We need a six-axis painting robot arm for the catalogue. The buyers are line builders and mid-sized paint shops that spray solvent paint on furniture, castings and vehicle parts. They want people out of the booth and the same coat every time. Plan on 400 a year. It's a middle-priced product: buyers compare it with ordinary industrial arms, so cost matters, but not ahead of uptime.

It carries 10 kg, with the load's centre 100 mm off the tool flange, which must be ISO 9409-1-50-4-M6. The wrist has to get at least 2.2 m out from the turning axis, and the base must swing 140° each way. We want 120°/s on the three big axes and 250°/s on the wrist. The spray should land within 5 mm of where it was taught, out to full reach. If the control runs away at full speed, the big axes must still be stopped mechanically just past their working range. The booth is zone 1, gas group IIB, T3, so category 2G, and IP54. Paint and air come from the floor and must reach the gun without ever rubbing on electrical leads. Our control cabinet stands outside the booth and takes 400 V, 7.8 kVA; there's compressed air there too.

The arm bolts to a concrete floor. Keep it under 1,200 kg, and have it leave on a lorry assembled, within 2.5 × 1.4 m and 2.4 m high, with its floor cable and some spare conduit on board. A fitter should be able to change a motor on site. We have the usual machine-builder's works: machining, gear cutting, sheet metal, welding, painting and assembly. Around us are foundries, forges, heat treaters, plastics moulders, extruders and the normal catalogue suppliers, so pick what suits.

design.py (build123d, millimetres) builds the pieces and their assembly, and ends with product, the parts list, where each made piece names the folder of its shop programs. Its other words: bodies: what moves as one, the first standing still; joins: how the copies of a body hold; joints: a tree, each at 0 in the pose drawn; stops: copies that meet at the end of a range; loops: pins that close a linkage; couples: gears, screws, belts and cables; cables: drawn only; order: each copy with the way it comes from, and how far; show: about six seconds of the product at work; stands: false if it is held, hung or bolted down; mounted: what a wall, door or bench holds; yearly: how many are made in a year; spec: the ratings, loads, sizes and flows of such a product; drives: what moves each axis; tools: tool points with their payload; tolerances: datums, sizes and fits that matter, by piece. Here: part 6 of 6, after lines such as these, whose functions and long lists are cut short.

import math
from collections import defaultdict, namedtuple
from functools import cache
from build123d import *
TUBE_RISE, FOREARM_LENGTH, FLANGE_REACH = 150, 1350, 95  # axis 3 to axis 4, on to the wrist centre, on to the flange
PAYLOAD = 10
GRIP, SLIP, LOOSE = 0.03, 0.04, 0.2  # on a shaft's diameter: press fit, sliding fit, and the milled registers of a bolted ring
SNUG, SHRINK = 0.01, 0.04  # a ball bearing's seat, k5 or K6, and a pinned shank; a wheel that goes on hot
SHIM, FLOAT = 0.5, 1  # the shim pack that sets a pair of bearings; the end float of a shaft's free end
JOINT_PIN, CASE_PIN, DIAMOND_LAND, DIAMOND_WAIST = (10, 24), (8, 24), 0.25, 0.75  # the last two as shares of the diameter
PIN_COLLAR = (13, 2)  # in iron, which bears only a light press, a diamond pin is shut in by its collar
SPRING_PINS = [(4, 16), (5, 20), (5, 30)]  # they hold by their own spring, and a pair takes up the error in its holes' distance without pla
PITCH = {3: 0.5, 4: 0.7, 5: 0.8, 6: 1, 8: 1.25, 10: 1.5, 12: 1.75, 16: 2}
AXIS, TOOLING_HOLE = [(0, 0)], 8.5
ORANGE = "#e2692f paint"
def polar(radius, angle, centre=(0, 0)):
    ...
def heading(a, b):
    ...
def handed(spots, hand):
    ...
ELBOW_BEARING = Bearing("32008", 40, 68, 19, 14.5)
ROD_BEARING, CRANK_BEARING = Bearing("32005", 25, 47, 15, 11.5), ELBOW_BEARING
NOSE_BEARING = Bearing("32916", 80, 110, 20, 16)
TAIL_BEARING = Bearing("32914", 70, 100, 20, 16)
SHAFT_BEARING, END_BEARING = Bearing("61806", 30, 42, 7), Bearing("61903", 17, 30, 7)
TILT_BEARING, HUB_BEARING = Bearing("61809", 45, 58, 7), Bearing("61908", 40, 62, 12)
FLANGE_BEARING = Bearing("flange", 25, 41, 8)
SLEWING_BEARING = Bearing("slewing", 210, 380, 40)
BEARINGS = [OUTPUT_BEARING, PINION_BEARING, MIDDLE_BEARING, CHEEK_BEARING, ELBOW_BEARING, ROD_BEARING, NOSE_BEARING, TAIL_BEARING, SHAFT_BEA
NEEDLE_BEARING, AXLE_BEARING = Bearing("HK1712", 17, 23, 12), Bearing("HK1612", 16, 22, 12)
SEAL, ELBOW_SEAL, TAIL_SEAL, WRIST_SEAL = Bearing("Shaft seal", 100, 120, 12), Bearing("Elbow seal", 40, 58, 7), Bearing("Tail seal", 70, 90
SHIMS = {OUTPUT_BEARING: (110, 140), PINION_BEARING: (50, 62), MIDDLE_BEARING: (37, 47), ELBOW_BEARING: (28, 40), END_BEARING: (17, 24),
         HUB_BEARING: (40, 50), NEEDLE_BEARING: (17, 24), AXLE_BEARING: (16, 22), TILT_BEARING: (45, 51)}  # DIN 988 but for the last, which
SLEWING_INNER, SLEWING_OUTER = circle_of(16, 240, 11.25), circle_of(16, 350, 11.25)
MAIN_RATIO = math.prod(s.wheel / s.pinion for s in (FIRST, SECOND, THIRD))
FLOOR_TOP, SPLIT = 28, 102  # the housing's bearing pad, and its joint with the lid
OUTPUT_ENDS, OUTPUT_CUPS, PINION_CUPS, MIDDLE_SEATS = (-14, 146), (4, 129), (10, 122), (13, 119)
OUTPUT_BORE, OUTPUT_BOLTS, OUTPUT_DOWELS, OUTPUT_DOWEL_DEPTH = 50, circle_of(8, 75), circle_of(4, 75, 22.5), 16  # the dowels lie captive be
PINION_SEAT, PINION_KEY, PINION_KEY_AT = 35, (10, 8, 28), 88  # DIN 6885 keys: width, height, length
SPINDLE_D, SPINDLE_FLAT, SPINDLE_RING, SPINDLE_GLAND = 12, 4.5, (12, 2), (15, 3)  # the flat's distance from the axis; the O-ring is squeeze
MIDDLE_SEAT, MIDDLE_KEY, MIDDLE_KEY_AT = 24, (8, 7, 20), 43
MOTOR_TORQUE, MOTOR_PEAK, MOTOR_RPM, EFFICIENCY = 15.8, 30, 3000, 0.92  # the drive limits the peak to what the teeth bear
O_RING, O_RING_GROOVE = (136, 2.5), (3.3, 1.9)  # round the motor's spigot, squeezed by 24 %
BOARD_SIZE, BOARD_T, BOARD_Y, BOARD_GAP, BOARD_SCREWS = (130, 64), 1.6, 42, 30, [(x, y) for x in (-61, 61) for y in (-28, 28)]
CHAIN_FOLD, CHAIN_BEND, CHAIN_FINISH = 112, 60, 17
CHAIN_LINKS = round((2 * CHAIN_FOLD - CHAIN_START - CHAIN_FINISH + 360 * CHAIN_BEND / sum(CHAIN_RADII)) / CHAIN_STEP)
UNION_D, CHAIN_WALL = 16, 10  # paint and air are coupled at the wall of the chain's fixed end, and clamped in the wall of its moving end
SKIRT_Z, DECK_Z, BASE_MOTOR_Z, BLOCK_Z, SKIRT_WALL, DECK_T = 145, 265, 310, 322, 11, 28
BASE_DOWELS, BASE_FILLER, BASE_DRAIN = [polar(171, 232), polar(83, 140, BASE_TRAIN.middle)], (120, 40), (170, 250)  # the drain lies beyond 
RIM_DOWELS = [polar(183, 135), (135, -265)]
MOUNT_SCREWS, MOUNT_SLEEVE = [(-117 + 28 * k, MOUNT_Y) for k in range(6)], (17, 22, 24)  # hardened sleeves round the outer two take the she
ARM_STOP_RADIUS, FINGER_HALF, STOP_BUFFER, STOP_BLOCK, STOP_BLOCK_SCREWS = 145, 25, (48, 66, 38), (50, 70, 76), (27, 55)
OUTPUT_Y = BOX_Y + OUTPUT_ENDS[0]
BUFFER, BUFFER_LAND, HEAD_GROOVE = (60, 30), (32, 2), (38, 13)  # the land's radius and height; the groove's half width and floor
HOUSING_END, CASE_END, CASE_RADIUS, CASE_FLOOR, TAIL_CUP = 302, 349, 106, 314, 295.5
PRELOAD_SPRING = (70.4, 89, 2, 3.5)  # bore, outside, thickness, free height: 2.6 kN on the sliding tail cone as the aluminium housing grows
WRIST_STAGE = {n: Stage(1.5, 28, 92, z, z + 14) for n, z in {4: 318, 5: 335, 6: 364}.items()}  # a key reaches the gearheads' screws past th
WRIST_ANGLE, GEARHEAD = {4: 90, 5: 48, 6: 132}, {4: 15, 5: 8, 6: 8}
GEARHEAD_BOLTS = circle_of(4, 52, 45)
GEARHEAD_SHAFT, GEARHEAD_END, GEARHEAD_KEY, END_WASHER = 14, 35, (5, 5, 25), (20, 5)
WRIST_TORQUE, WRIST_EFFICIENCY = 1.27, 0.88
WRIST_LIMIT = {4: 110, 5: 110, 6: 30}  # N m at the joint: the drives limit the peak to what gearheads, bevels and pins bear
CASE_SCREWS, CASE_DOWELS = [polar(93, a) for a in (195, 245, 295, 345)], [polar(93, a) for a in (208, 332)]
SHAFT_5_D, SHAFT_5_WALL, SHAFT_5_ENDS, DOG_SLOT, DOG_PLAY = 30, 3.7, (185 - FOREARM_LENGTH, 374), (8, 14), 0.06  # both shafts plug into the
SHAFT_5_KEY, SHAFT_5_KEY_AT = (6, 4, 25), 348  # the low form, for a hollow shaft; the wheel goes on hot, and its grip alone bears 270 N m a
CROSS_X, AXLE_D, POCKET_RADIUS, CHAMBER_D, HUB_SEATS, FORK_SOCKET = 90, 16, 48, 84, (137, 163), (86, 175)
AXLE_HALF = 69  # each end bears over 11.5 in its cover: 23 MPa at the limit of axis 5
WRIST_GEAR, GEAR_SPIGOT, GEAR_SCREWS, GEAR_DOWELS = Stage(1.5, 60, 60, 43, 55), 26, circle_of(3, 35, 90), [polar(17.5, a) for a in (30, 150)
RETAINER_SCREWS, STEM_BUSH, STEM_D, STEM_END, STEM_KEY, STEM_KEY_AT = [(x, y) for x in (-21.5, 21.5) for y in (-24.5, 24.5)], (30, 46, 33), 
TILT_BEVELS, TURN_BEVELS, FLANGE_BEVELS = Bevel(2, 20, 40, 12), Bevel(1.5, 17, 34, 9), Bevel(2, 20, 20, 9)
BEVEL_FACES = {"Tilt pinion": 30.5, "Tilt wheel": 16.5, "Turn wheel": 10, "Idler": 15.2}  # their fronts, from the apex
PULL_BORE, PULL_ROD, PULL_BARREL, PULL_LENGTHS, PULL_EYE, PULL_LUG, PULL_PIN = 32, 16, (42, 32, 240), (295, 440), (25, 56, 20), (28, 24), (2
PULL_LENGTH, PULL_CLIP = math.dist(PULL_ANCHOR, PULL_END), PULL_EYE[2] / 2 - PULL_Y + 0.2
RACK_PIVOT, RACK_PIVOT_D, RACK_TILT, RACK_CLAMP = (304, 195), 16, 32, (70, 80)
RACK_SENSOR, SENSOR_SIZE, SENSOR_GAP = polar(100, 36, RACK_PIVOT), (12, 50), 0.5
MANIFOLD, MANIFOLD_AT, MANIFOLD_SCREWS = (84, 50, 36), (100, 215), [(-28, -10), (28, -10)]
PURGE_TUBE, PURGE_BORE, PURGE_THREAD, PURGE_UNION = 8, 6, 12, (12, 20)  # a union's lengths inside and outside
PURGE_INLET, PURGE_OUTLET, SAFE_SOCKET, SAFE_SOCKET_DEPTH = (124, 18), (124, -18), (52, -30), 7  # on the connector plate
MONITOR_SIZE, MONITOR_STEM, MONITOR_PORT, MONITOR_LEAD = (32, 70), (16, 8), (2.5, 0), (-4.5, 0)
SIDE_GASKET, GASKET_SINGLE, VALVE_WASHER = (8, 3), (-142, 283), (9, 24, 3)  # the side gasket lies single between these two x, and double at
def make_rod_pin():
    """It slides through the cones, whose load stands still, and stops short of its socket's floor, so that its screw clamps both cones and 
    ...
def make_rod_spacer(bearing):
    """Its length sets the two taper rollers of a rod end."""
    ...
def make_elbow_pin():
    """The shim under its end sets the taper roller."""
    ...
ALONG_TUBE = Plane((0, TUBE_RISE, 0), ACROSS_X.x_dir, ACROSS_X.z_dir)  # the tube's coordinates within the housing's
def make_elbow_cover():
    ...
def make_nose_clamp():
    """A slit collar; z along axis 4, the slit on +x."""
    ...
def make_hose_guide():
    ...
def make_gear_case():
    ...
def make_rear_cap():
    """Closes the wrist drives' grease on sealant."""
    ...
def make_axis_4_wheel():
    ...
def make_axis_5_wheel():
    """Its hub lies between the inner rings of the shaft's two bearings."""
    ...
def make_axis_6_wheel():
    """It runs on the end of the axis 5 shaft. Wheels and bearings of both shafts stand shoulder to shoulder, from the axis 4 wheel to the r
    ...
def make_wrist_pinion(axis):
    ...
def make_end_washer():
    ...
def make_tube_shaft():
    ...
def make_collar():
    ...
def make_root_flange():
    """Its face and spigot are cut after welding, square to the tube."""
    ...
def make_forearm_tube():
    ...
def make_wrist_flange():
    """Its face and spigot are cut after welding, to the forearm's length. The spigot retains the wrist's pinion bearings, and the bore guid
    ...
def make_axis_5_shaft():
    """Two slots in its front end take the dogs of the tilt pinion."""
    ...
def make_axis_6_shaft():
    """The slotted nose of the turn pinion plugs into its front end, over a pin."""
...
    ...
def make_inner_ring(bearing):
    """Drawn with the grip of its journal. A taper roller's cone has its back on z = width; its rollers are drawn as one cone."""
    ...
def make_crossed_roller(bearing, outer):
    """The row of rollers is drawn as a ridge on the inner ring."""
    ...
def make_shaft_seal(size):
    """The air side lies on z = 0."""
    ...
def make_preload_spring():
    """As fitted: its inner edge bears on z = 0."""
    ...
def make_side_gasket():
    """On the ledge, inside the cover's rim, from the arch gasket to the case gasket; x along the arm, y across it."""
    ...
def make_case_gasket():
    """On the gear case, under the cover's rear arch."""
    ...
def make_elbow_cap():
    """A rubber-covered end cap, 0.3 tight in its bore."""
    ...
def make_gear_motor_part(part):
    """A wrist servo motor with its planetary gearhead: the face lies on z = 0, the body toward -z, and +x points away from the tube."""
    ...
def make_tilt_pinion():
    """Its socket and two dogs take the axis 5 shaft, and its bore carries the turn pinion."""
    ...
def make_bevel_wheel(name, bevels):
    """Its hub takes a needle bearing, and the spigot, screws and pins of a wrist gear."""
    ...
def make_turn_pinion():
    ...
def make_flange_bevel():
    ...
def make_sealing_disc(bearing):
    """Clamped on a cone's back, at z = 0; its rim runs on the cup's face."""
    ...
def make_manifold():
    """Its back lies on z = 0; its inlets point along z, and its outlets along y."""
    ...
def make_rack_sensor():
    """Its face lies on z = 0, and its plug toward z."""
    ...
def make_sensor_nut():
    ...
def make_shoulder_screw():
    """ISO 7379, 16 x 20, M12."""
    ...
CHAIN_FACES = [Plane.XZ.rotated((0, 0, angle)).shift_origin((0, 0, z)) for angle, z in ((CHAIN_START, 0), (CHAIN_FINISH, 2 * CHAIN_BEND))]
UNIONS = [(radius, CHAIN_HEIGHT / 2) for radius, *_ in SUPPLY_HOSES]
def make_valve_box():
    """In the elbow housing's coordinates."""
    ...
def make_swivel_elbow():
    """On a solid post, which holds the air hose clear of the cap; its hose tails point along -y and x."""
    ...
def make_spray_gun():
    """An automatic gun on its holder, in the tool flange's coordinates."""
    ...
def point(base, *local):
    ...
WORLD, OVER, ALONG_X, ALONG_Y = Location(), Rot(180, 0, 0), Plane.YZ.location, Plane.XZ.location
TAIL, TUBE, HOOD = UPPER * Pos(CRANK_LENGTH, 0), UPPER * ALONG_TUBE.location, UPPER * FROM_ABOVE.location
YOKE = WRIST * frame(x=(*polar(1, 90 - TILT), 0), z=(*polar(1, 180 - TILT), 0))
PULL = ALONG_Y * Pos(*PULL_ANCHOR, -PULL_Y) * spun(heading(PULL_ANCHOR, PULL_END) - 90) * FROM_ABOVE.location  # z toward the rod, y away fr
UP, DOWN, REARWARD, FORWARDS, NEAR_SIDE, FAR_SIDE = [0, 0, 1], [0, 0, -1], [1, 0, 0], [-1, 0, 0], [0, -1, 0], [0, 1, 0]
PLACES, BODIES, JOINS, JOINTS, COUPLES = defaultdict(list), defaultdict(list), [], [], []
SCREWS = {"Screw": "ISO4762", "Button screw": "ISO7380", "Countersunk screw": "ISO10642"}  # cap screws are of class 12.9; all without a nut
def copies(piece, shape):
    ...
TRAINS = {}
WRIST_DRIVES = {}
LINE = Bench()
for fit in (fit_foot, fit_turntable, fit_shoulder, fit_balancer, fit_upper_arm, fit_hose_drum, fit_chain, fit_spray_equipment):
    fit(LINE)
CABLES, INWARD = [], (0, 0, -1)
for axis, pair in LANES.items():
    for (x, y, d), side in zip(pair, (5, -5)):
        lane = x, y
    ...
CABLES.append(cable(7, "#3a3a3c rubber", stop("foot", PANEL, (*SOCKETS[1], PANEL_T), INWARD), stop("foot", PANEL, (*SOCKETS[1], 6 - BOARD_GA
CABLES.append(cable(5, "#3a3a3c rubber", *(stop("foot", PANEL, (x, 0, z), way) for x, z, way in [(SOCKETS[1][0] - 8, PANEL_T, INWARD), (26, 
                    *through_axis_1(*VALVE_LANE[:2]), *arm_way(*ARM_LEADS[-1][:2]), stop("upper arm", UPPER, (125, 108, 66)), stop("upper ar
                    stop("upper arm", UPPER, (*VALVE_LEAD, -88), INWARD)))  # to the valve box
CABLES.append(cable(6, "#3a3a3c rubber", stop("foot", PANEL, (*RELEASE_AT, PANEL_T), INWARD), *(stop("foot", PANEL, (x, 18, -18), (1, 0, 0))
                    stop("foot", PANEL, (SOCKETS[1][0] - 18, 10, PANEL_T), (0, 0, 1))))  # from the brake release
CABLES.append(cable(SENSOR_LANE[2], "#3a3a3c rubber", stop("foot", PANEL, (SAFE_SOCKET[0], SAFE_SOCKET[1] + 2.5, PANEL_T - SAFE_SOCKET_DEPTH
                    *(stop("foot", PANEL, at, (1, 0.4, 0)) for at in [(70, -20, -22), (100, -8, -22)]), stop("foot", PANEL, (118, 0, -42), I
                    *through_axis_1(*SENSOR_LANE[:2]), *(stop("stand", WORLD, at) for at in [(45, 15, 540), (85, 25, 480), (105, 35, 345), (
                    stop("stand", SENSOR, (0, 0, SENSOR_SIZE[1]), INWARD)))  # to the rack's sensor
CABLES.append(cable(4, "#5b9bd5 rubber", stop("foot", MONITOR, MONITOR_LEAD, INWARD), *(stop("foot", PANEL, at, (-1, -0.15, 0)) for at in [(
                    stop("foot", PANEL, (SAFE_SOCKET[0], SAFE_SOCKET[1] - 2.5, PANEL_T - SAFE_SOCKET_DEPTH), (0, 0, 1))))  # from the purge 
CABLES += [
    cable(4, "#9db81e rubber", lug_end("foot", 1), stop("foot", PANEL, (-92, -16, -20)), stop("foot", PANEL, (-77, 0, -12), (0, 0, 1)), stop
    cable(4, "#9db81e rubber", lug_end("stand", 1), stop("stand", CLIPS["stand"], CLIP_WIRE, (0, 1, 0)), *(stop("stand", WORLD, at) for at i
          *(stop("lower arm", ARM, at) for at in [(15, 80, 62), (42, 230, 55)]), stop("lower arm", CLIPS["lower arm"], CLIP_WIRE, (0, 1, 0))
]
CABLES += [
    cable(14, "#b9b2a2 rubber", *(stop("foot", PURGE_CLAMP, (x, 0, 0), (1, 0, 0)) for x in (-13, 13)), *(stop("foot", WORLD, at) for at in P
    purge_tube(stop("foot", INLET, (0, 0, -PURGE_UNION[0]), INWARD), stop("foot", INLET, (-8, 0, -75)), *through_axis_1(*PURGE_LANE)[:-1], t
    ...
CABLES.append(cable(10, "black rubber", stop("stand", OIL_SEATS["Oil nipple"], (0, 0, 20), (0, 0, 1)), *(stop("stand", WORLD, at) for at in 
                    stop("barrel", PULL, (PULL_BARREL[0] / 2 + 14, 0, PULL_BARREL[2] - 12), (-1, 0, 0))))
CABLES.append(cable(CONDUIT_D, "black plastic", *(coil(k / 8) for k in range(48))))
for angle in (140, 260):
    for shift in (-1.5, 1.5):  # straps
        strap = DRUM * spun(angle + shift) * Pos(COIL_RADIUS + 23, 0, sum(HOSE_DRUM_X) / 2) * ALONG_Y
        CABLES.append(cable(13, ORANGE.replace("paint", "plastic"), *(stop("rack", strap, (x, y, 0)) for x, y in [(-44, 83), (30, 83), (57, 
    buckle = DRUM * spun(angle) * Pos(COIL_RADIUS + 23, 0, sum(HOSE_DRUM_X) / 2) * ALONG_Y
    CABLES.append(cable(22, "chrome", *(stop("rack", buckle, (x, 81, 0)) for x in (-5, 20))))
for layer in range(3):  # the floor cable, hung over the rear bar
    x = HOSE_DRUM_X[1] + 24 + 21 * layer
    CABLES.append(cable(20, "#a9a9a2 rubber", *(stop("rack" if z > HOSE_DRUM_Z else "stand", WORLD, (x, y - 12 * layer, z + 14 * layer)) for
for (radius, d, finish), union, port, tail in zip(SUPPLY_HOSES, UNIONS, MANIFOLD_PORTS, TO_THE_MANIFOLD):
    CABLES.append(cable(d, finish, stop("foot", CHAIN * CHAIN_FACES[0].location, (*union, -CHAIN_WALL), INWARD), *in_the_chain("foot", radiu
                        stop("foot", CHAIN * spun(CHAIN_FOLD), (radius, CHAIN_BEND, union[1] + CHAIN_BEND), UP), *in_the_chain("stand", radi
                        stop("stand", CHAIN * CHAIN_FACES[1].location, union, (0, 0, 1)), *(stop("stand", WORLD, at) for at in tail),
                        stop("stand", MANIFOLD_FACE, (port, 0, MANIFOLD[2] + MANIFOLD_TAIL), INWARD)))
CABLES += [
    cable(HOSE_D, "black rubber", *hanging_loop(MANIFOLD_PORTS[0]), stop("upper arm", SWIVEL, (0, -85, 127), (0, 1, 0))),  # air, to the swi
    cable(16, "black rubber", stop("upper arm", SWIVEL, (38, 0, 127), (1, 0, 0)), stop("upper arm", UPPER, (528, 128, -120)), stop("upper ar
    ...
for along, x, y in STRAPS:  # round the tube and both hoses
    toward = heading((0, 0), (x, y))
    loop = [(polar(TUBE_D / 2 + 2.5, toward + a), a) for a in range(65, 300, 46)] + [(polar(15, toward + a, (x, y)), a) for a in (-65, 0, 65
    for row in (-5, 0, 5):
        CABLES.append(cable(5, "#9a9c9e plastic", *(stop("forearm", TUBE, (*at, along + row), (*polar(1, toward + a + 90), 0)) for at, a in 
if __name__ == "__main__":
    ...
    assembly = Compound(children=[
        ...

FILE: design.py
        *copies("Nose clamp", make_nose_clamp()),  # Nose clamp
        *copies("Hose guide", make_hose_guide()),  # Hose guide
        *copies("Rod spacer", make_rod_spacer(ROD_BEARING)),  # Rod spacer
        *copies("Outer ring 32005", make_outer_ring(ROD_BEARING)),  # Outer ring 32005
        *copies("Inner ring 32005", make_inner_ring(ROD_BEARING)),  # Inner ring 32005
        *copies("Sealing disc 32005", make_sealing_disc(ROD_BEARING)),  # Sealing disc 32005
        *copies("Elbow seal", make_shaft_seal(ELBOW_SEAL)),  # Elbow seal
        *copies("Outer ring 32916", make_outer_ring(NOSE_BEARING)),  # Outer ring 32916
        *copies("Inner ring 32916", make_inner_ring(NOSE_BEARING)),  # Inner ring 32916
        *copies("Gear case", make_gear_case()),  # Gear case
        *copies("Tail seal", make_shaft_seal(TAIL_SEAL)),  # Tail seal
        *copies("Axis 4 motor gearhead", make_gear_motor_part("gearhead")),  # Axis 4 motor gearhead
        *copies("Axis 4 motor stator", make_gear_motor_part("stator")),  # Axis 4 motor stator
        *copies("Axis 4 motor brake", make_gear_motor_part("brake")),  # Axis 4 motor brake
        *copies("Axis 4 motor resolver", make_gear_motor_part("resolver")),  # Axis 4 motor resolver
        *copies("Axis 4 motor output", make_gear_motor_part("output")),  # Axis 4 motor output
        *copies("Axis 4 motor rotor", make_gear_motor_part("rotor")),  # Axis 4 motor rotor
        *copies("Axis 5 motor gearhead", make_gear_motor_part("gearhead")),  # Axis 5 motor gearhead
        *copies("Axis 5 motor stator", make_gear_motor_part("stator")),  # Axis 5 motor stator
        *copies("Axis 5 motor brake", make_gear_motor_part("brake")),  # Axis 5 motor brake
        *copies("Axis 5 motor resolver", make_gear_motor_part("resolver")),  # Axis 5 motor resolver
        *copies("Axis 5 motor output", make_gear_motor_part("output")),  # Axis 5 motor output
        *copies("Axis 5 motor rotor", make_gear_motor_part("rotor")),  # Axis 5 motor rotor
        *copies("Axis 6 motor gearhead", make_gear_motor_part("gearhead")),  # Axis 6 motor gearhead
        *copies("Axis 6 motor stator", make_gear_motor_part("stator")),  # Axis 6 motor stator
        *copies("Axis 6 motor brake", make_gear_motor_part("brake")),  # Axis 6 motor brake
        *copies("Axis 6 motor resolver", make_gear_motor_part("resolver")),  # Axis 6 motor resolver
        *copies("Axis 6 motor output", make_gear_motor_part("output")),  # Axis 6 motor output
        *copies("Axis 6 motor rotor", make_gear_motor_part("rotor")),  # Axis 6 motor rotor
        *copies("Outer ring 32914", make_outer_ring(TAIL_BEARING)),  # Outer ring 32914
        *copies("Inner ring 32914", make_inner_ring(TAIL_BEARING)),  # Inner ring 32914
        *copies("Tube shaft", make_tube_shaft()),  # Tube shaft
        *copies("Collar", make_collar()),  # Collar
        *copies("Preload spring", make_preload_spring()),  # Preload spring
        *copies("Axis 4 wheel", make_axis_4_wheel()),  # Axis 4 wheel
        *copies("Axis 4 pinion", make_wrist_pinion(4)),  # Axis 4 pinion
        *copies("End washer", make_end_washer()),  # End washer
        *copies("Forearm tube", make_forearm_tube()),  # Forearm tube
        *copies("Root flange", make_root_flange()),  # Root flange
        *copies("Wrist flange", make_wrist_flange()),  # Wrist flange
        *copies("Axis 5 shaft", make_axis_5_shaft()),  # Axis 5 shaft
        *copies("Key 6x4x25", make_key(SHAFT_5_KEY)),  # Key 6x4x25
        *copies("Outer ring 61806", make_outer_ring(SHAFT_BEARING)),  # Outer ring 61806
        *copies("Inner ring 61806", make_inner_ring(SHAFT_BEARING)),  # Inner ring 61806
        *copies("Axis 5 wheel", make_axis_5_wheel()),  # Axis 5 wheel
        *copies("Axis 5 pinion", make_wrist_pinion(5)),  # Axis 5 pinion
        *copies("Axis 6 pinion", make_wrist_pinion(6)),  # Axis 6 pinion
        *copies("Axis 6 shaft", make_axis_6_shaft()),  # Axis 6 shaft
        *copies("Spring pin 4x16", make_dowel(4 + SHRINK, 16)),  # Spring pin 4x16
        *copies("Axis 6 wheel", make_axis_6_wheel()),  # Axis 6 wheel
        *copies("Outer ring 61903", make_outer_ring(END_BEARING)),  # Outer ring 61903
        *copies("Inner ring 61903", make_inner_ring(END_BEARING)),  # Inner ring 61903
        *copies("Wrist fork", make_wrist_fork()),  # Wrist fork
        *copies("Wrist seal", make_shaft_seal(WRIST_SEAL)),  # Wrist seal
        *copies("Tilt pinion", make_tilt_pinion()),  # Tilt pinion
        *copies("Shim 40x50", make_shim(HUB_BEARING)),  # Shim 40x50
        *copies("Needle bearing", make_needle_bearing(NEEDLE_BEARING)),  # Needle bearing
        *copies("Outer ring 61908", make_outer_ring(HUB_BEARING)),  # Outer ring 61908
        *copies("Inner ring 61908", make_inner_ring(HUB_BEARING)),  # Inner ring 61908
        *copies("Hub spacer", make_hub_spacer()),  # Hub spacer
        *copies("Pinion washer", make_ring(NEEDLE_BEARING.bore + 0.1, 23, 1)),  # Pinion washer
        *copies("Shim 17x24", make_shim(NEEDLE_BEARING)),  # Shim 17x24
        *copies("Turn pinion", make_turn_pinion()),  # Turn pinion
        *copies("Yoke", make_yoke()),  # Yoke
        *copies("Flange bevel", make_flange_bevel()),  # Flange bevel
        *copies("Stem bush", make_stem_bush()),  # Stem bush
        *copies("Outer ring flange", make_crossed_roller(FLANGE_BEARING, True)),  # Outer ring flange
        *copies("Inner ring flange", make_crossed_roller(FLANGE_BEARING, False)),  # Inner ring flange
        *copies("Bearing retainer", make_bearing_retainer()),  # Bearing retainer
        *copies("Tool flange", make_tool_flange()),  # Tool flange
        *copies("Key 5x5x18", make_key(STEM_KEY)),  # Key 5x5x18
        *copies("Outer ring 61809", make_outer_ring(TILT_BEARING)),  # Outer ring 61809
        *copies("Inner ring 61809", make_inner_ring(TILT_BEARING)),  # Inner ring 61809
        *copies("Shim 45x51", make_shim(TILT_BEARING)),  # Shim 45x51
        *copies("Trunnion", make_trunnion()),  # Trunnion
        *copies("Wrist gear", make_wrist_gear()),  # Wrist gear
        *copies("Axle bearing", make_needle_bearing(AXLE_BEARING)),  # Axle bearing
        *copies("Tilt wheel", make_bevel_wheel("Tilt wheel", TILT_BEVELS)),  # Tilt wheel
        *copies("Idler", make_bevel_wheel("Idler", FLANGE_BEVELS)),  # Idler
        *copies("Axle spacer", make_ring(AXLE_D + LOOSE, 20, BEVEL_FACES["Tilt wheel"] + BEVEL_FACES["Turn wheel"] - 0.2)),  # Axle spacer
        *copies("Turn wheel", make_bevel_wheel("Turn wheel", TURN_BEVELS)),  # Turn wheel
        *copies("Thrust washer", make_ring(AXLE_D + LOOSE, 28, 1)),  # Thrust washer
        *copies("Shim 16x22", make_shim(AXLE_BEARING)),  # Shim 16x22
        *copies("Wrist cover", make_wrist_cover()),  # Wrist cover
        *copies("Wrist axle", make_wrist_axle()),  # Wrist axle
        *copies("Rear cap", make_rear_cap()),  # Rear cap
        *copies("Shim 28x40", make_shim(ELBOW_BEARING)),  # Shim 28x40
        *copies("Elbow pin", make_elbow_pin()),  # Elbow pin
        *copies("Elbow cap", make_elbow_cap()),  # Elbow cap
        *copies("Rod pin", make_rod_pin()),  # Rod pin
        *copies("Case gasket", make_case_gasket()),  # Case gasket
        *copies("Side gasket", make_side_gasket()),  # Side gasket
        *copies("Elbow cover", make_elbow_cover()),  # Elbow cover
        *copies("Rear bracket", make_rear_bracket()),  # Rear bracket
        *copies("Rack lug", make_rack_lug()),  # Rack lug
        *copies("Balancer stay", make_balancer_stay()),  # Balancer stay
        *copies("Manifold", make_manifold()),  # Manifold

        *copies("Driver block", make_driver_block()),  # Driver block
        *copies("Chain driver", make_chain_driver()),  # Chain driver
        *copies("Post", make_post()),  # Post
        *copies("Drum bar", make_drum_bar()),  # Drum bar
        *copies("Drum spacer", make_drum_spacer()),  # Drum spacer
        *copies("Hose drum", make_hose_drum()),  # Hose drum
        *copies("Shoulder screw", make_shoulder_screw()),  # Shoulder screw
        *copies("Rack sensor", make_rack_sensor()),  # Rack sensor
        *copies("Sensor nut", make_sensor_nut()),  # Sensor nut
        *copies("Valve box", make_valve_box()),  # Valve box
        *copies("Valve washer", make_ring(*VALVE_WASHER)),  # Valve washer
        *copies("Swivel elbow", make_swivel_elbow()),  # Swivel elbow
        *copies("Gun adapter", make_gun_adapter()),  # Gun adapter
        *copies("Spray gun", make_spray_gun()),  # Spray gun
        *copies("Button screw M4x16", make_button_screw(4, 16)),  # Button screw M4x16
        *copies("Button screw M5x12", make_button_screw(5, 12)),  # Button screw M5x12
        *copies("Button screw M6x12", make_button_screw(6, 12)),  # Button screw M6x12
        *copies("Button screw M6x16", make_button_screw(6, 16)),  # Button screw M6x16
        *copies("Button screw M8x16", make_button_screw(8, 16)),  # Button screw M8x16
        *copies("Button screw M8x55", make_button_screw(8, 55)),  # Button screw M8x55
        *copies("Button screw M8x60", make_button_screw(8, 60)),  # Button screw M8x60
        *copies("Countersunk screw M4x12", make_countersunk_screw(4, 12)),  # Countersunk screw M4x12
        *copies("Countersunk screw M5x16", make_countersunk_screw(5, 16)),  # Countersunk screw M5x16
        *copies("Countersunk screw M8x25", make_countersunk_screw(8, 25)),  # Countersunk screw M8x25
        *copies("Countersunk screw M12x30", make_countersunk_screw(12, 30)),  # Countersunk screw M12x30
        *copies("Spring pin 5x20", make_dowel(5 + SHRINK, 20)),  # Spring pin 5x20
        *copies("Dowel 6x20", make_dowel(6, 20)),  # Dowel 6x20
        *copies("Dowel 8x16", make_stepped_dowel(8, 16, GRIP)),  # Dowel 8x16
        *copies("Dowel 8x24", make_dowel(8, 24)),  # Dowel 8x24
        *copies("Dowel 10x24", make_dowel(*JOINT_PIN)),  # Dowel 10x24
        *copies("Diamond pin 8x24", make_diamond_pin(*CASE_PIN)),  # Diamond pin 8x24
        *copies("Diamond pin 10x24", make_diamond_pin(*JOINT_PIN, *PIN_COLLAR)),  # Diamond pin 10x24
        *copies("Dowel 10x30", make_stepped_dowel(10, 30)),  # Dowel 10x30
        *copies("Dowel 16x200", make_dowel(16, 200)),  # Dowel 16x200
        *copies("Dowel 20x50", make_dowel(20, 50)),  # Dowel 20x50
        *copies("Nut M6", make_nut(6)),  # Nut M6
        *copies("Nut M8", make_nut(8)),  # Nut M8
        *copies("Nut M12", make_nut(12)),  # Nut M12
        *copies("Screw M3x10", make_screw(3, 10)),  # Screw M3x10
        *copies("Screw M4x10", make_screw(4, 10)),  # Screw M4x10
        *copies("Screw M5x16", make_screw(5, 16)),  # Screw M5x16
        *copies("Screw M5x25", make_screw(5, 25)),  # Screw M5x25
        *copies("Screw M5x35", make_screw(5, 35)),  # Screw M5x35
        *copies("Screw M5x55", make_screw(5, 55)),  # Screw M5x55
        *copies("Screw M6x16", make_screw(6, 16)),  # Screw M6x16
        *copies("Screw M6x20", make_screw(6, 20)),  # Screw M6x20
        *copies("Screw M6x25", make_screw(6, 25)),  # Screw M6x25
        *copies("Screw M6x30", make_screw(6, 30)),  # Screw M6x30
        *copies("Screw M6x55", make_screw(6, 55)),  # Screw M6x55
        *copies("Screw M6x60", make_screw(6, 60)),  # Screw M6x60
        *copies("Screw M8x16", make_screw(8, 16)),  # Screw M8x16
        *copies("Screw M8x20", make_screw(8, 20)),  # Screw M8x20
        *copies("Screw M8x25", make_screw(8, 25)),  # Screw M8x25
        *copies("Screw M8x30", make_screw(8, 30)),  # Screw M8x30
        *copies("Screw M8x40", make_screw(8, 40)),  # Screw M8x40
        *copies("Screw M8x50", make_screw(8, 50)),  # Screw M8x50
        *copies("Screw M8x190", make_screw(8, 190)),  # Screw M8x190
        *copies("Screw M10x30", make_screw(10, 30)),  # Screw M10x30
        *copies("Screw M10x35", make_screw(10, 35)),  # Screw M10x35
        *copies("Screw M10x110", make_screw(10, 110)),  # Screw M10x110
        *copies("Screw M12x30", make_screw(12, 30)),  # Screw M12x30
        *copies("Screw M12x45", make_screw(12, 45)),  # Screw M12x45
        *copies("Screw M12x55", make_screw(12, 55)),  # Screw M12x55
        *copies("Screw M12x100", make_screw(12, 100)),  # Screw M12x100
        *copies("Screw M12x180", make_screw(12, 180)),  # Screw M12x180
        *copies("Screw M12x190", make_screw(12, 190)),  # Screw M12x190
        *copies("Screw M16x40", make_screw(16, 40)),  # Screw M16x40
        *copies("Screw M16x50", make_screw(16, 50)),  # Screw M16x50
        *copies("Screw M16x80", make_screw(16, 80)),  # Screw M16x80
        *copies("Screw M16x150", make_screw(16, 150)),  # Screw M16x150
    ])


IRON, DUCTILE, ALLOY, GEAR_STEEL = "cast iron", "ductile iron", "aluminium A356", "case-hardening steel 16MnCr5"
MADE = {
    (IRON, ORANGE): ["Foot", "Bearing plate", "Turntable", "Near gear housing", "Far gear housing", "Near gear lid", "Far gear lid", "Lower arm", "Bearing carrier"],
    (DUCTILE, ORANGE): ["Crank", "Rod"],
    (ALLOY, ORANGE): ["Near oval cover", "Elbow housing", "Elbow cover", "Gear case", "Rear cap", "Wrist fork", "Wrist cover"],
    (ALLOY, "#e8e4da paint"): ["Far oval cover"],
    (GEAR_STEEL, "steel"): ["Output wheel", "Output pinion shaft", "Second wheel", "Middle pinion shaft", "First wheel", "Motor pinion", "Wrist gear", *(f"Axis {n} {gear}" for n in WRIST_STAGE for gear in ("wheel", "pinion"))],
    ("alloy steel 42CrMo4", "steel"): ["Rod pin", "Crank pin", "Elbow pin", "Balancer pin", "Tube shaft", "Tool flange", "Trunnion"],
    ("steel C45", "steel"): ["Rod spacer", "Crank spacer", "Crank washer", "Hub spacer", "Eccentric sleeve", "Setting spindle"],
    ("steel C45", ORANGE): ["Yoke", "Stop block", "Collar"],
    ("phosphor bronze", "bronze"): ["Stem bush"],
    ("hardened shaft steel", "steel"): ["Axis 5 shaft", "Axis 6 shaft"],
    ("structural steel S355", ORANGE): ["Forearm tube", "Root flange", "Wrist flange", "Balancer base", "Balancer tube", "Balancer cap", "Balancer band"],
    ("structural steel S355", "#6f6a58 paint"): ["Nose clamp", "Hose guide"],
    ("structural steel S355", "steel"): ["End washer", "Stop pin"],
    ("structural steel S355", "zinc steel"): ["Bearing retainer", "Setting lever"],
    ("mild steel S235", ORANGE): ["Connector plate", "Bay cover", "Rear bracket", "Balancer stay", "Rack lug", "Post", "Drum bar", "Drum spacer", "Hose drum", "Harness tube", "Driver block", "Chain driver"],
    ("mild steel S235", "#4b4c4a paint"): ["Chain tray"],
    ("mild steel S235", "zinc steel"): ["Chain end plate", "Harness bridge"],
    ("aluminium 6061-T6", "aluminium"): ["Gun adapter"],
    ("FR4", "green plastic"): ["Measuring board"],
}


def bought(name, finish="steel", material="steel", **more):
    return {"bought": name, "finish": finish, "material": material, **more}


def thread(d, start, end, spots=AXIS, male=True, pitch=None):
    return [{"male": male, "d": d, "pitch": pitch or PITCH[d], "from": [*spot, start], "to": [*spot, end]} for spot in spots]


def bearing_name(bearing):
    name, d, outside, width, cup = bearing
    sizes = f"{d} x {outside} x {width}"
    special = {"slewing": f"bolted crossed roller bearing {sizes}, static 281 kN", "flange": f"crossed roller bearing {sizes}, sealed"}
    sealed = "" if cup else ", sealed 2RS"
    return special.get(name, f"single-row {'tapered roller' if cup else 'deep groove ball'} bearing {name} ({sizes}){sealed}")


PIECES = {name: {"folder": name.lower().replace(" ", "_"), "material": material, "finish": finish} for (material, finish), names in MADE.items() for name in names}
for name in PLACES:
    kind, _, size = name.rpartition(" ")
    if kind in (standards := {**SCREWS, "Dowel": "ISO2338", "Nut": "ISO7040"}):
        PIECES[name] = {"bought": f"{standards[kind]} {size}"}
for d, length in SPRING_PINS:
    PIECES[f"Spring pin {d}x{length}"] = bought(f"heavy coiled spring pin {d} x {length}, ISO 8748", "blackened steel", "spring steel")
PIECES["Dowel {}x{}".format(*PULL_PIN)] = bought("hardened dowel pin {} m6 x {}, steel, ISO 8734".format(*PULL_PIN), material="hardened steel, 60 HRC")  # it runs in a fork
for d, length, shank in [(8, 16, "s6"), (10, 30, "m6")]:  # these carry the gears' forces, so they stay round
    PIECES[f"Dowel {d}x{length}"] = bought(f"round locating pin {d} x {length}, shank {shank}, head f6, hardened and ground", material="hardened steel, 60 HRC")
for bearing, size in SHIMS.items():
    PIECES["Shim {}x{}".format(*size)] = bought("shim ring {} x {} x {}, steel".format(*size, SHIM) + ", DIN 988" * (bearing is not TILT_BEARING))
for bearing in BEARINGS:
    for ring in ("Outer", "Inner"):
        PIECES[f"{ring} ring {bearing.name}"] = bought(bearing_name(bearing))
PIECES["Inner ring slewing"]["threads"] = thread(12, SLEWING_BEARING.width, 0, SLEWING_INNER, False)

MAIN_MOTOR = f"AC servo motor 400 V 5 kW, {MOTOR_TORQUE} N m, {MOTOR_RPM} rpm, oil-tight hollow shaft, with 24 V 25 N m brake, resolver and thermal protector, sealed for purging (Ex pxb), with two push-in elbows"
for part, finish, grams in [("flange", "#8f9294 paint", 1300), ("stator", "black paint", 9400), ("end shield", "#6c6f72 paint", 700), ("brake", "steel", 2000), ("resolver", "steel", 250),
                            ("cap", "aluminium", 330), ("plug", "black plastic", 120), ("rotor", "steel", 5400)]:
    PIECES[f"Main motor {part}"] = bought(MAIN_MOTOR, finish, grams=grams)
PIECES["Shoulder motor cap"] = bought(MAIN_MOTOR, "aluminium", grams=250)
for n, ratio in GEARHEAD.items():
    for part, finish, grams in [("gearhead", "steel", 620), ("output", "steel", 260), ("stator", "black paint", 850), ("brake", "black paint", 480), ("resolver", "black paint", 130), ("rotor", "steel", 380)]:
        PIECES[f"Axis {n} motor {part}"] = bought(f"AC servo motor 400 W, 1.27 N m, 3000 rpm rated and 6000 at most, with planetary gearbox {ratio}:1, 24 V brake, resolver and thermal protector", finish, grams=grams)
    PIECES[f"Axis {n} motor gearhead"]["threads"] = thread(5, 0, -10, GEARHEAD_BOLTS, False)
    PIECES[f"Axis {n} motor output"]["threads"] = thread(5, GEARHEAD_END, GEARHEAD_END - 12.5, male=False)
for bevels, pinion, wheel in [(TILT_BEVELS, "Tilt pinion", "Tilt wheel"), (TURN_BEVELS, "Turn pinion", "Turn wheel"), (FLANGE_BEVELS, "Flange bevel", "Idler")]:
    for name, teeth in ((pinion, bevels.pinion), (wheel, bevels.wheel)):
        PIECES[name] = bought(f"straight bevel gear, module {bevels.module}, {teeth} teeth, hardened and lapped ({name.lower()})")
    PIECES[wheel]["threads"] = thread(5, WRIST_GEAR.z0, WRIST_GEAR.z0 - 11, GEAR_SCREWS, False)
PIECES["Flange bevel"]["threads"] = thread(6, STEM_END - 1, 26, male=False)
for seal, grams in ((SEAL, 91), (ELBOW_SEAL, 18), (TAIL_SEAL, 52), (WRIST_SEAL, 16)):
    PIECES[seal.name] = bought("rotary shaft seal {} x {} x {}, type A, nbr".format(*seal[1:4]), "black rubber", "rubber NBR", grams=grams)
for bearing in (ROD_BEARING, CRANK_BEARING):
    PIECES[f"Sealing disc {bearing.name}"] = bought(f"metal sealing disc for a tapered roller bearing {bearing.name}, type AV", "zinc steel")
PULL_CYLINDER = f"hydraulic pull cylinder {PULL_BORE}/{PULL_ROD}, stroke {PULL_LENGTHS[1] - PULL_LENGTHS[0]}, 250 bar, with bushed fork, spherical rod eye and bleed screw"
ENERGY_CHAIN = f"energy chain for circular travel 108 x 40, bend R{CHAIN_BEND}, {CHAIN_LINKS} links, antistatic, with end pieces: one with two ports M16x1.5, one with a clamp for two hoses"
PIECES |= {
    "O-ring": {"bought": "ORING {}x{}".format(*O_RING)},
    "Spindle ring": {"bought": "ORING {}x{}".format(*SPINDLE_RING)},
    **{f"Diamond pin {d}x{length}": bought(f"diamond locating pin {d} x {length}, shank {shank}, head e7, hardened and ground", material="hardened steel, 60 HRC")
       for (d, length), shank in ((CASE_PIN, "s6"), (JOINT_PIN, "p6 with a collar"))},
    "Set screw": {"bought": "ISO4026 M8x16"},
    "Bonded seal": bought("bonded seal M12, 12.7 x 18 x 1.5, nitrile, 400 bar", "zinc steel"),
    "Elbow cap": bought("sealing end cap VK 75 x 8, rubber-covered", "black rubber", "rubber NBR", grams=38),
    "Needle bearing": bought("drawn cup needle bearing HK1712, 17 x 23 x 12"),
    "Axle bearing": bought("drawn cup needle bearing HK1612, 16 x 22 x 12"),
    "Wrist axle": bought(f"hardened and ground shaft {AXLE_D} h6, cut to {2 * AXLE_HALF} and chamfered", material="hardened steel, 60 HRC"),
    "Axle spacer": bought("spacer sleeve 16 x 20 x 26, bronze", "bronze", "phosphor bronze"),
    "Thrust washer": bought("thrust washer 16 x 28 x 1, bronze", "bronze", "phosphor bronze"),
    "Pinion washer": bought("thrust washer 17 x 23 x 1, bronze", "bronze", "phosphor bronze"),
    "Preload spring": bought("disc spring {} x {} x {}, {} high when free, for preloading bearings".format(*PRELOAD_SPRING), "blackened steel", "spring steel"),
    "Locating sleeve": bought("hardened locating sleeve {} x {} x {}".format(*MOUNT_SLEEVE), material="hardened steel, 60 HRC"),
    "Accumulator": bought("piston accumulator 1 litre, 250 bar, 90 x 340, port M16x1.5, charged with nitrogen to 140 bar", "black paint", grams=8000, threads=thread(16, 0, -12, pitch=1.5)),
    "Balancer barrel": bought(PULL_CYLINDER, "black paint", grams=1500),
    "Balancer rod": bought(PULL_CYLINDER, "chrome", grams=700),
    "Oil nipple": bought("hydraulic hose nipple M12x1.5, 250 bar", "zinc steel", threads=thread(12, 0, -10, pitch=1.5)),
    "Fill coupling": bought("test and fill coupling M12x1.5 with check valve and dust cap, 400 bar", "zinc steel", threads=thread(12, 0, -10, pitch=1.5)),
    "Pressure gauge": bought("glycerine-filled pressure gauge 40, 0 to 250 bar, back entry M12x1.5", "chrome", "stainless steel 304", grams=110, threads=thread(12, 0, -10, pitch=1.5)),
    "Burst disc": bought("burst disc plug M12x1.5, opens at 230 bar", "zinc steel", threads=thread(12, 0, -10, pitch=1.5)),
    "Accumulator seal": bought("bonded seal M16, 16.7 x 24 x 1.5, nitrile, 400 bar", "zinc steel"),
    "Bulkhead union": bought("bulkhead union M16x1.5 for a hose of 8 bore", "chrome", "stainless steel 304", threads=thread(UNION_D, 0, -10, pitch=1.5)),
    "Manifold": bought("hose manifold for paint and air, two inlets and two outlets", "aluminium", "aluminium", grams=380, threads=thread(8, 0, 14, MANIFOLD_SCREWS, False)),
    "Brake release": bought("push-button unit with six changeover buttons, 24 V 2 A, IP65", "#2e2f31 plastic", "PA6", grams=90),
    "Rack sensor": bought("inductive safety sensor M12x1, flush, range 2 mm, NAMUR 8.2 V, intrinsically safe (Ex ia), IP67, with an M12 plug", "chrome", "brass", grams=30, threads=thread(SENSOR_SIZE[0], 0, SENSOR_SIZE[1] - 10, pitch=1)),
    "Sensor nut": bought("sensor lock nut M12x1, 17 across flats, 4 high", "chrome", "brass", threads=thread(SENSOR_SIZE[0], 0, 4, male=False, pitch=1)),
    "Bundle clamp": bought("block clamp with a rubber insert, for a bundle of 43", "black plastic", "PP"),
    "Harness liner": bought("polyamide collar bush 46 x 50 x 160", "white plastic", "PA6"),
    "Pivot cap": bought("push-on protective cap for a shaft of 16, 48 across", "#9a9c9e plastic", "PP"),
    "Arch gasket": bought("self-adhesive sponge rubber strip 32 x 3", "black rubber", "rubber EPDM"),
    "Case gasket": bought("self-adhesive sponge rubber strip 10 x 4", "black rubber", "rubber EPDM"),
    "Side gasket": bought("self-adhesive sponge rubber strip {} x {}".format(*SIDE_GASKET), "black rubber", "rubber EPDM"),
    "Valve washer": bought("self-adhesive sponge rubber washer {} x {} x {}".format(*VALVE_WASHER), "black rubber", "rubber EPDM"),
    "Purge union": bought(f"bulkhead hose union M12x1, {PURGE_BORE} bore", "chrome", "brass", threads=thread(PURGE_THREAD, 0, -PURGE_UNION[0], pitch=1)),
    "Purge monitor": bought("purge vent M16x1.5 with relief valve 0.5 kPa, spark arrestor, flow switch 30 l/min and pressure switch 100 Pa, intrinsically safe (Ex ia)", "aluminium", "aluminium", grams=150,
                            threads=thread(MONITOR_STEM[0], 0, -MONITOR_STEM[1], pitch=1.5)),
    "Safe socket": bought("panel socket M12x1, 8 contacts, for intrinsically safe circuits, IP67", "chrome", "brass", grams=15, threads=thread(PURGE_THREAD, 0, -SAFE_SOCKET_DEPTH, pitch=1)),
    "Wire clip": bought("one-piece steel cable clip for a 4 mm wire, 12 wide, with a hole for M5", "zinc steel"),
    "Earth lug": bought("crimp ring terminal M6, bare, 4-6 mm2", "tin", "copper, tinned"),
    "Circlip": bought("shaft circlip DIN 471 25 x 1.2, groove 23.9 x 1.3", "blackened steel", "spring steel", flexible=True),
    **{"Key {}x{}x{}".format(*key): bought("parallel key DIN 6885 A {} x {} x {}".format(*key)) for key in (PINION_KEY, MIDDLE_KEY, STEM_KEY, SHAFT_5_KEY)},
    "Oil plug": bought("taper screw plug DIN906 M16x1.5, steel, hexagon socket 8", threads=thread(16, 0, -10, pitch=1.5)),
    "Eye bolt": bought("forged lifting eye M12, 340 kg", "zinc steel", threads=thread(12, 0, -20.5)),
    "Shoulder screw": bought("shoulder screw ISO 7379 16 x 20, M12", "blackened steel", threads=thread(12, 0, -18)),
    "Buffer": bought("polyurethane buffer {} x {}, 55 Shore D, with an M8 stud".format(*BUFFER), "#c8642d rubber", "rubber PU", threads=thread(8, 0, -11)),
    "Stop buffer": bought("polyurethane stop pad {} x {} x {}, 55 Shore D, with an M8 stud".format(*STOP_BUFFER), "black rubber", "rubber PU", threads=thread(8, 0, -9)),
    "Stop sleeve": bought("polyurethane buffer sleeve 40 x 70 x 26, 90 Shore A", "black rubber", "rubber PU"),
    "Standoff": bought("hexagon standoff M3 x 30, tapped at both ends", "brass", "brass", threads=thread(3, 0, 10, male=False) + thread(3, BOARD_GAP, BOARD_GAP - 10, male=False)),
    "Power socket": bought("heavy rectangular connector, size 10B, 18 contacts and earth, 500 V 16 A, keyed, in a bulkhead housing", "#9a9c9e paint", "aluminium", grams=240),
    "Signal socket": bought("heavy rectangular connector, size 10B, 18 contacts and earth, 250 V 10 A, keyed, in a bulkhead housing", "#9a9c9e paint", "aluminium", grams=220),
    "Seam strip": bought("flat rubber edge strip 18 x 5, endless", "black rubber", "rubber EPDM"),
    "Slot plug": bought("oblong blanking plug for a slot of 22 x 120", "black rubber", "rubber EPDM"),
    "Rating plate": bought("self-adhesive rating plate 70 x 36 x 1", ORANGE, "aluminium"),
    "Cable chain upper run": bought(ENERGY_CHAIN, "#6d6f6c plastic", "PA6-GF30"),
    "Cable chain": bought(ENERGY_CHAIN, "#6d6f6c plastic", "PA6-GF30",
                          threads=[{"male": False, "d": UNION_D, "pitch": 1.5, "from": point(CHAIN_FACES[0].location, *spot, 0), "to": point(CHAIN_FACES[0].location, *spot, -CHAIN_WALL)} for spot in UNIONS]),
    "Harness grommet": bought("multiple sealing insert for fourteen leads and a tube, for a hole of 52, IP65", "black rubber", "rubber EPDM"),
    "Harness sleeve": bought("multiple sealing insert 44 x 18 for seven leads and two tubes", "black rubber", "rubber EPDM"),
    "Spacer sleeve": bought("spacer tube 16 x 175 for M8", "zinc steel"),
    "Hose clamp": bought("block clamp for three hoses of 20", "#9a9c9e plastic", "PP"),
    "Valve box": bought("paint and air valve unit, two inlets and two outlets, 24 V 5 W, with encapsulated coils (Ex mb IIB T4)", "#2e2f31 paint", "aluminium", grams=2600),
    "Swivel elbow": bought("swivel elbow with two hose tails, on a post M12x1.5", "chrome", "stainless steel 304", threads=thread(12, 0, -10, pitch=1.5)),
    "Spray gun": bought("automatic air spray gun on its holder", "#85837e paint", "aluminium", grams=1400),
}


def drive(joint, by, rated, peak, speed, **more):
    return {"joint": joint, "by": by, "rated": round(rated), "peak": round(peak), "speed": speed, "brake": True, **more}


def joint_face(pins, face, way):
    """A gearbox's pin holes are reamed in the set-up that cuts its joint face and bearing seats; way points into the metal."""
    holes = [[*spot, face + 6 * way] for spot in pins]
    return {"datums": [[*polar(JOINT_PIN[0], heading(pins[0], (0, 0)), pins[0]), face], *holes], "features": [{"at": hole, "size": "H7", "position": 0.05} for hole in holes]}


def pin_holes(zone, spots, *levels, base=WORLD, size="H7"):
    """The pin holes of a face are spotted, drilled and reamed in one set-up."""
    return {"features": [{"at": point(base, *spot, z), "size": size, "position": zone} for z in levels for spot in spots]}


TOLERANCES = {
    "Turntable": joint_face(BASE_DOWELS, BASE_MOTOR_Z - SPLIT, 1),
    "Bearing plate": joint_face([(x, -y) for x, y in BASE_DOWELS], SPLIT, 1),
    **{f"{side} gear {half}": joint_face(handed(RIM_DOWELS, hand), SPLIT, way) for side, hand in (("Near", 1), ("Far", -1)) for half, way in (("housing", -1), ("lid", 1))},
    "Elbow housing": pin_holes(0.04, CASE_DOWELS, HOUSING_END - 6, base=ALONG_TUBE.location),
    "Gear case": pin_holes(0.04, CASE_DOWELS, HOUSING_END + 6, CASE_END - 6),
    "Rear cap": pin_holes(0.04, CASE_DOWELS, CASE_END + 6),
    # All four dowels of an output wheel carry torque, so none is relieved
    "Output wheel": pin_holes(0.025, OUTPUT_DOWELS, OUTPUT_ENDS[0] + 6, OUTPUT_ENDS[1] - 6, size="H8"),
    "Foot": pin_holes(0.02, handed(OUTPUT_DOWELS, -1), BASE_MOTOR_Z - OUTPUT_ENDS[1] - 6),
    "Lower arm": pin_holes(0.02, OUTPUT_DOWELS, OUTPUT_Y - 6),
    "Crank": pin_holes(0.02, handed(OUTPUT_DOWELS, -1), 6 - OUTPUT_Y),
    # Both sides of both dogs' slots take a finishing lap
    "Axis 5 shaft": {"features": [{"at": [way * (SHAFT_5_D - SHAFT_5_WALL) / 2, side * DOG_SLOT[0] / 2, SHAFT_5_ENDS[0] + 5], "place": 0.01} for way in (-1, 1) for side in (-1, 1)]},
}
BEVEL_RATIO = {4: 1, 5: TILT_BEVELS.wheel / TILT_BEVELS.pinion, 6: TURN_BEVELS.wheel / TURN_BEVELS.pinion}
WRIST_RATIO = {n: GEARHEAD[n] * stage.wheel / stage.pinion * BEVEL_RATIO[n] for n, stage in WRIST_STAGE.items()}
MAIN_SPEED = round(6 * MOTOR_RPM / MAIN_RATIO)

product = {
    "name": "Six-axis spraying robot",
    "yearly": 400,
    "pieces": PIECES,
    "bodies": dict(BODIES),
    "joins": JOINS,
    "joints": JOINTS,  # the driven axes' ranges are the controller's; the buffers of axes 1 to 3 lie just beyond them
    "loops": [{"between": ["rod", "upper arm"], "at": point(TAIL), "axis": FAR_SIDE}, {"between": ["piston", "lower arm"], "at": point(PULL, 0, 0, PULL_LENGTH), "axis": FAR_SIDE}],
    "stops": [{"joint": "rack", "at": angle, "between": ["Screw M16x40-1", "Rack lug-1"]} for angle in (0, RACK_TILT)],
    "couples": COUPLES,
    "drives": [
        *(drive(f"axis {n}", TRAINS[n].drive, MOTOR_TORQUE * MAIN_RATIO * EFFICIENCY, MOTOR_PEAK * MAIN_RATIO * EFFICIENCY, MAIN_SPEED, **({"with": "axis 2"} if n == 3 else {})) for n in TRAINS),
        *(drive(f"axis {n}", WRIST_DRIVES[n], min(WRIST_TORQUE * WRIST_RATIO[n] * WRIST_EFFICIENCY, WRIST_LIMIT[n] / 2), WRIST_LIMIT[n], speed, **({"with": f"axis {n - 1}"} if n > 4 else {}))
          for n, speed in {4: 360, 5: 330, 6: 360}.items()),
    ],
    "tools": [{"on": "Tool flange-1", "at": point(YOKE, 0, 0, FLANGE_REACH + 100), "payload_kg": PAYLOAD}],
    "tolerances": TOLERANCES,
    "cables": CABLES,
    "order": LINE.steps,
    "show": [
        {"move": {"rack": RACK_TILT}, "seconds": 0.5},
        {"move": {"axis 1": -35, "axis 2": 35, "axis 3": 30, "axis 5": -85}, "seconds": 1.2},
        {"move": {"axis 1": 35, "axis 4": 25, "axis 6": 90}, "seconds": 1.1},
        {"move": {"axis 2": 50, "axis 3": 25, "axis 5": -65}, "seconds": 0.5},
        {"move": {"axis 1": -35, "axis 4": -25, "axis 6": -90}, "seconds": 1.1},
        {"move": {"axis 2": 65, "axis 3": 15, "axis 5": -130}, "seconds": 0.6},
        {"move": {"axis 1": 35, "axis 4": 25, "axis 6": 90}, "seconds": 1.1},
        {"move": {f"axis {n}": 0 for n in range(1, 7)}, "seconds": 1.2},
    ],
    "stands": False,
    "mounted": ["Foot-1"],
    "spec": {"grams": 1_000_000, "size": [2200, 1200, None], "volts": 400, "watts": 7800, "ip": 54, "atex": "zone 1, II 2G Ex pxb ia mb IIB T3 Gb", "mates": [["Tool flange-1", "PCD 50"]]},
}
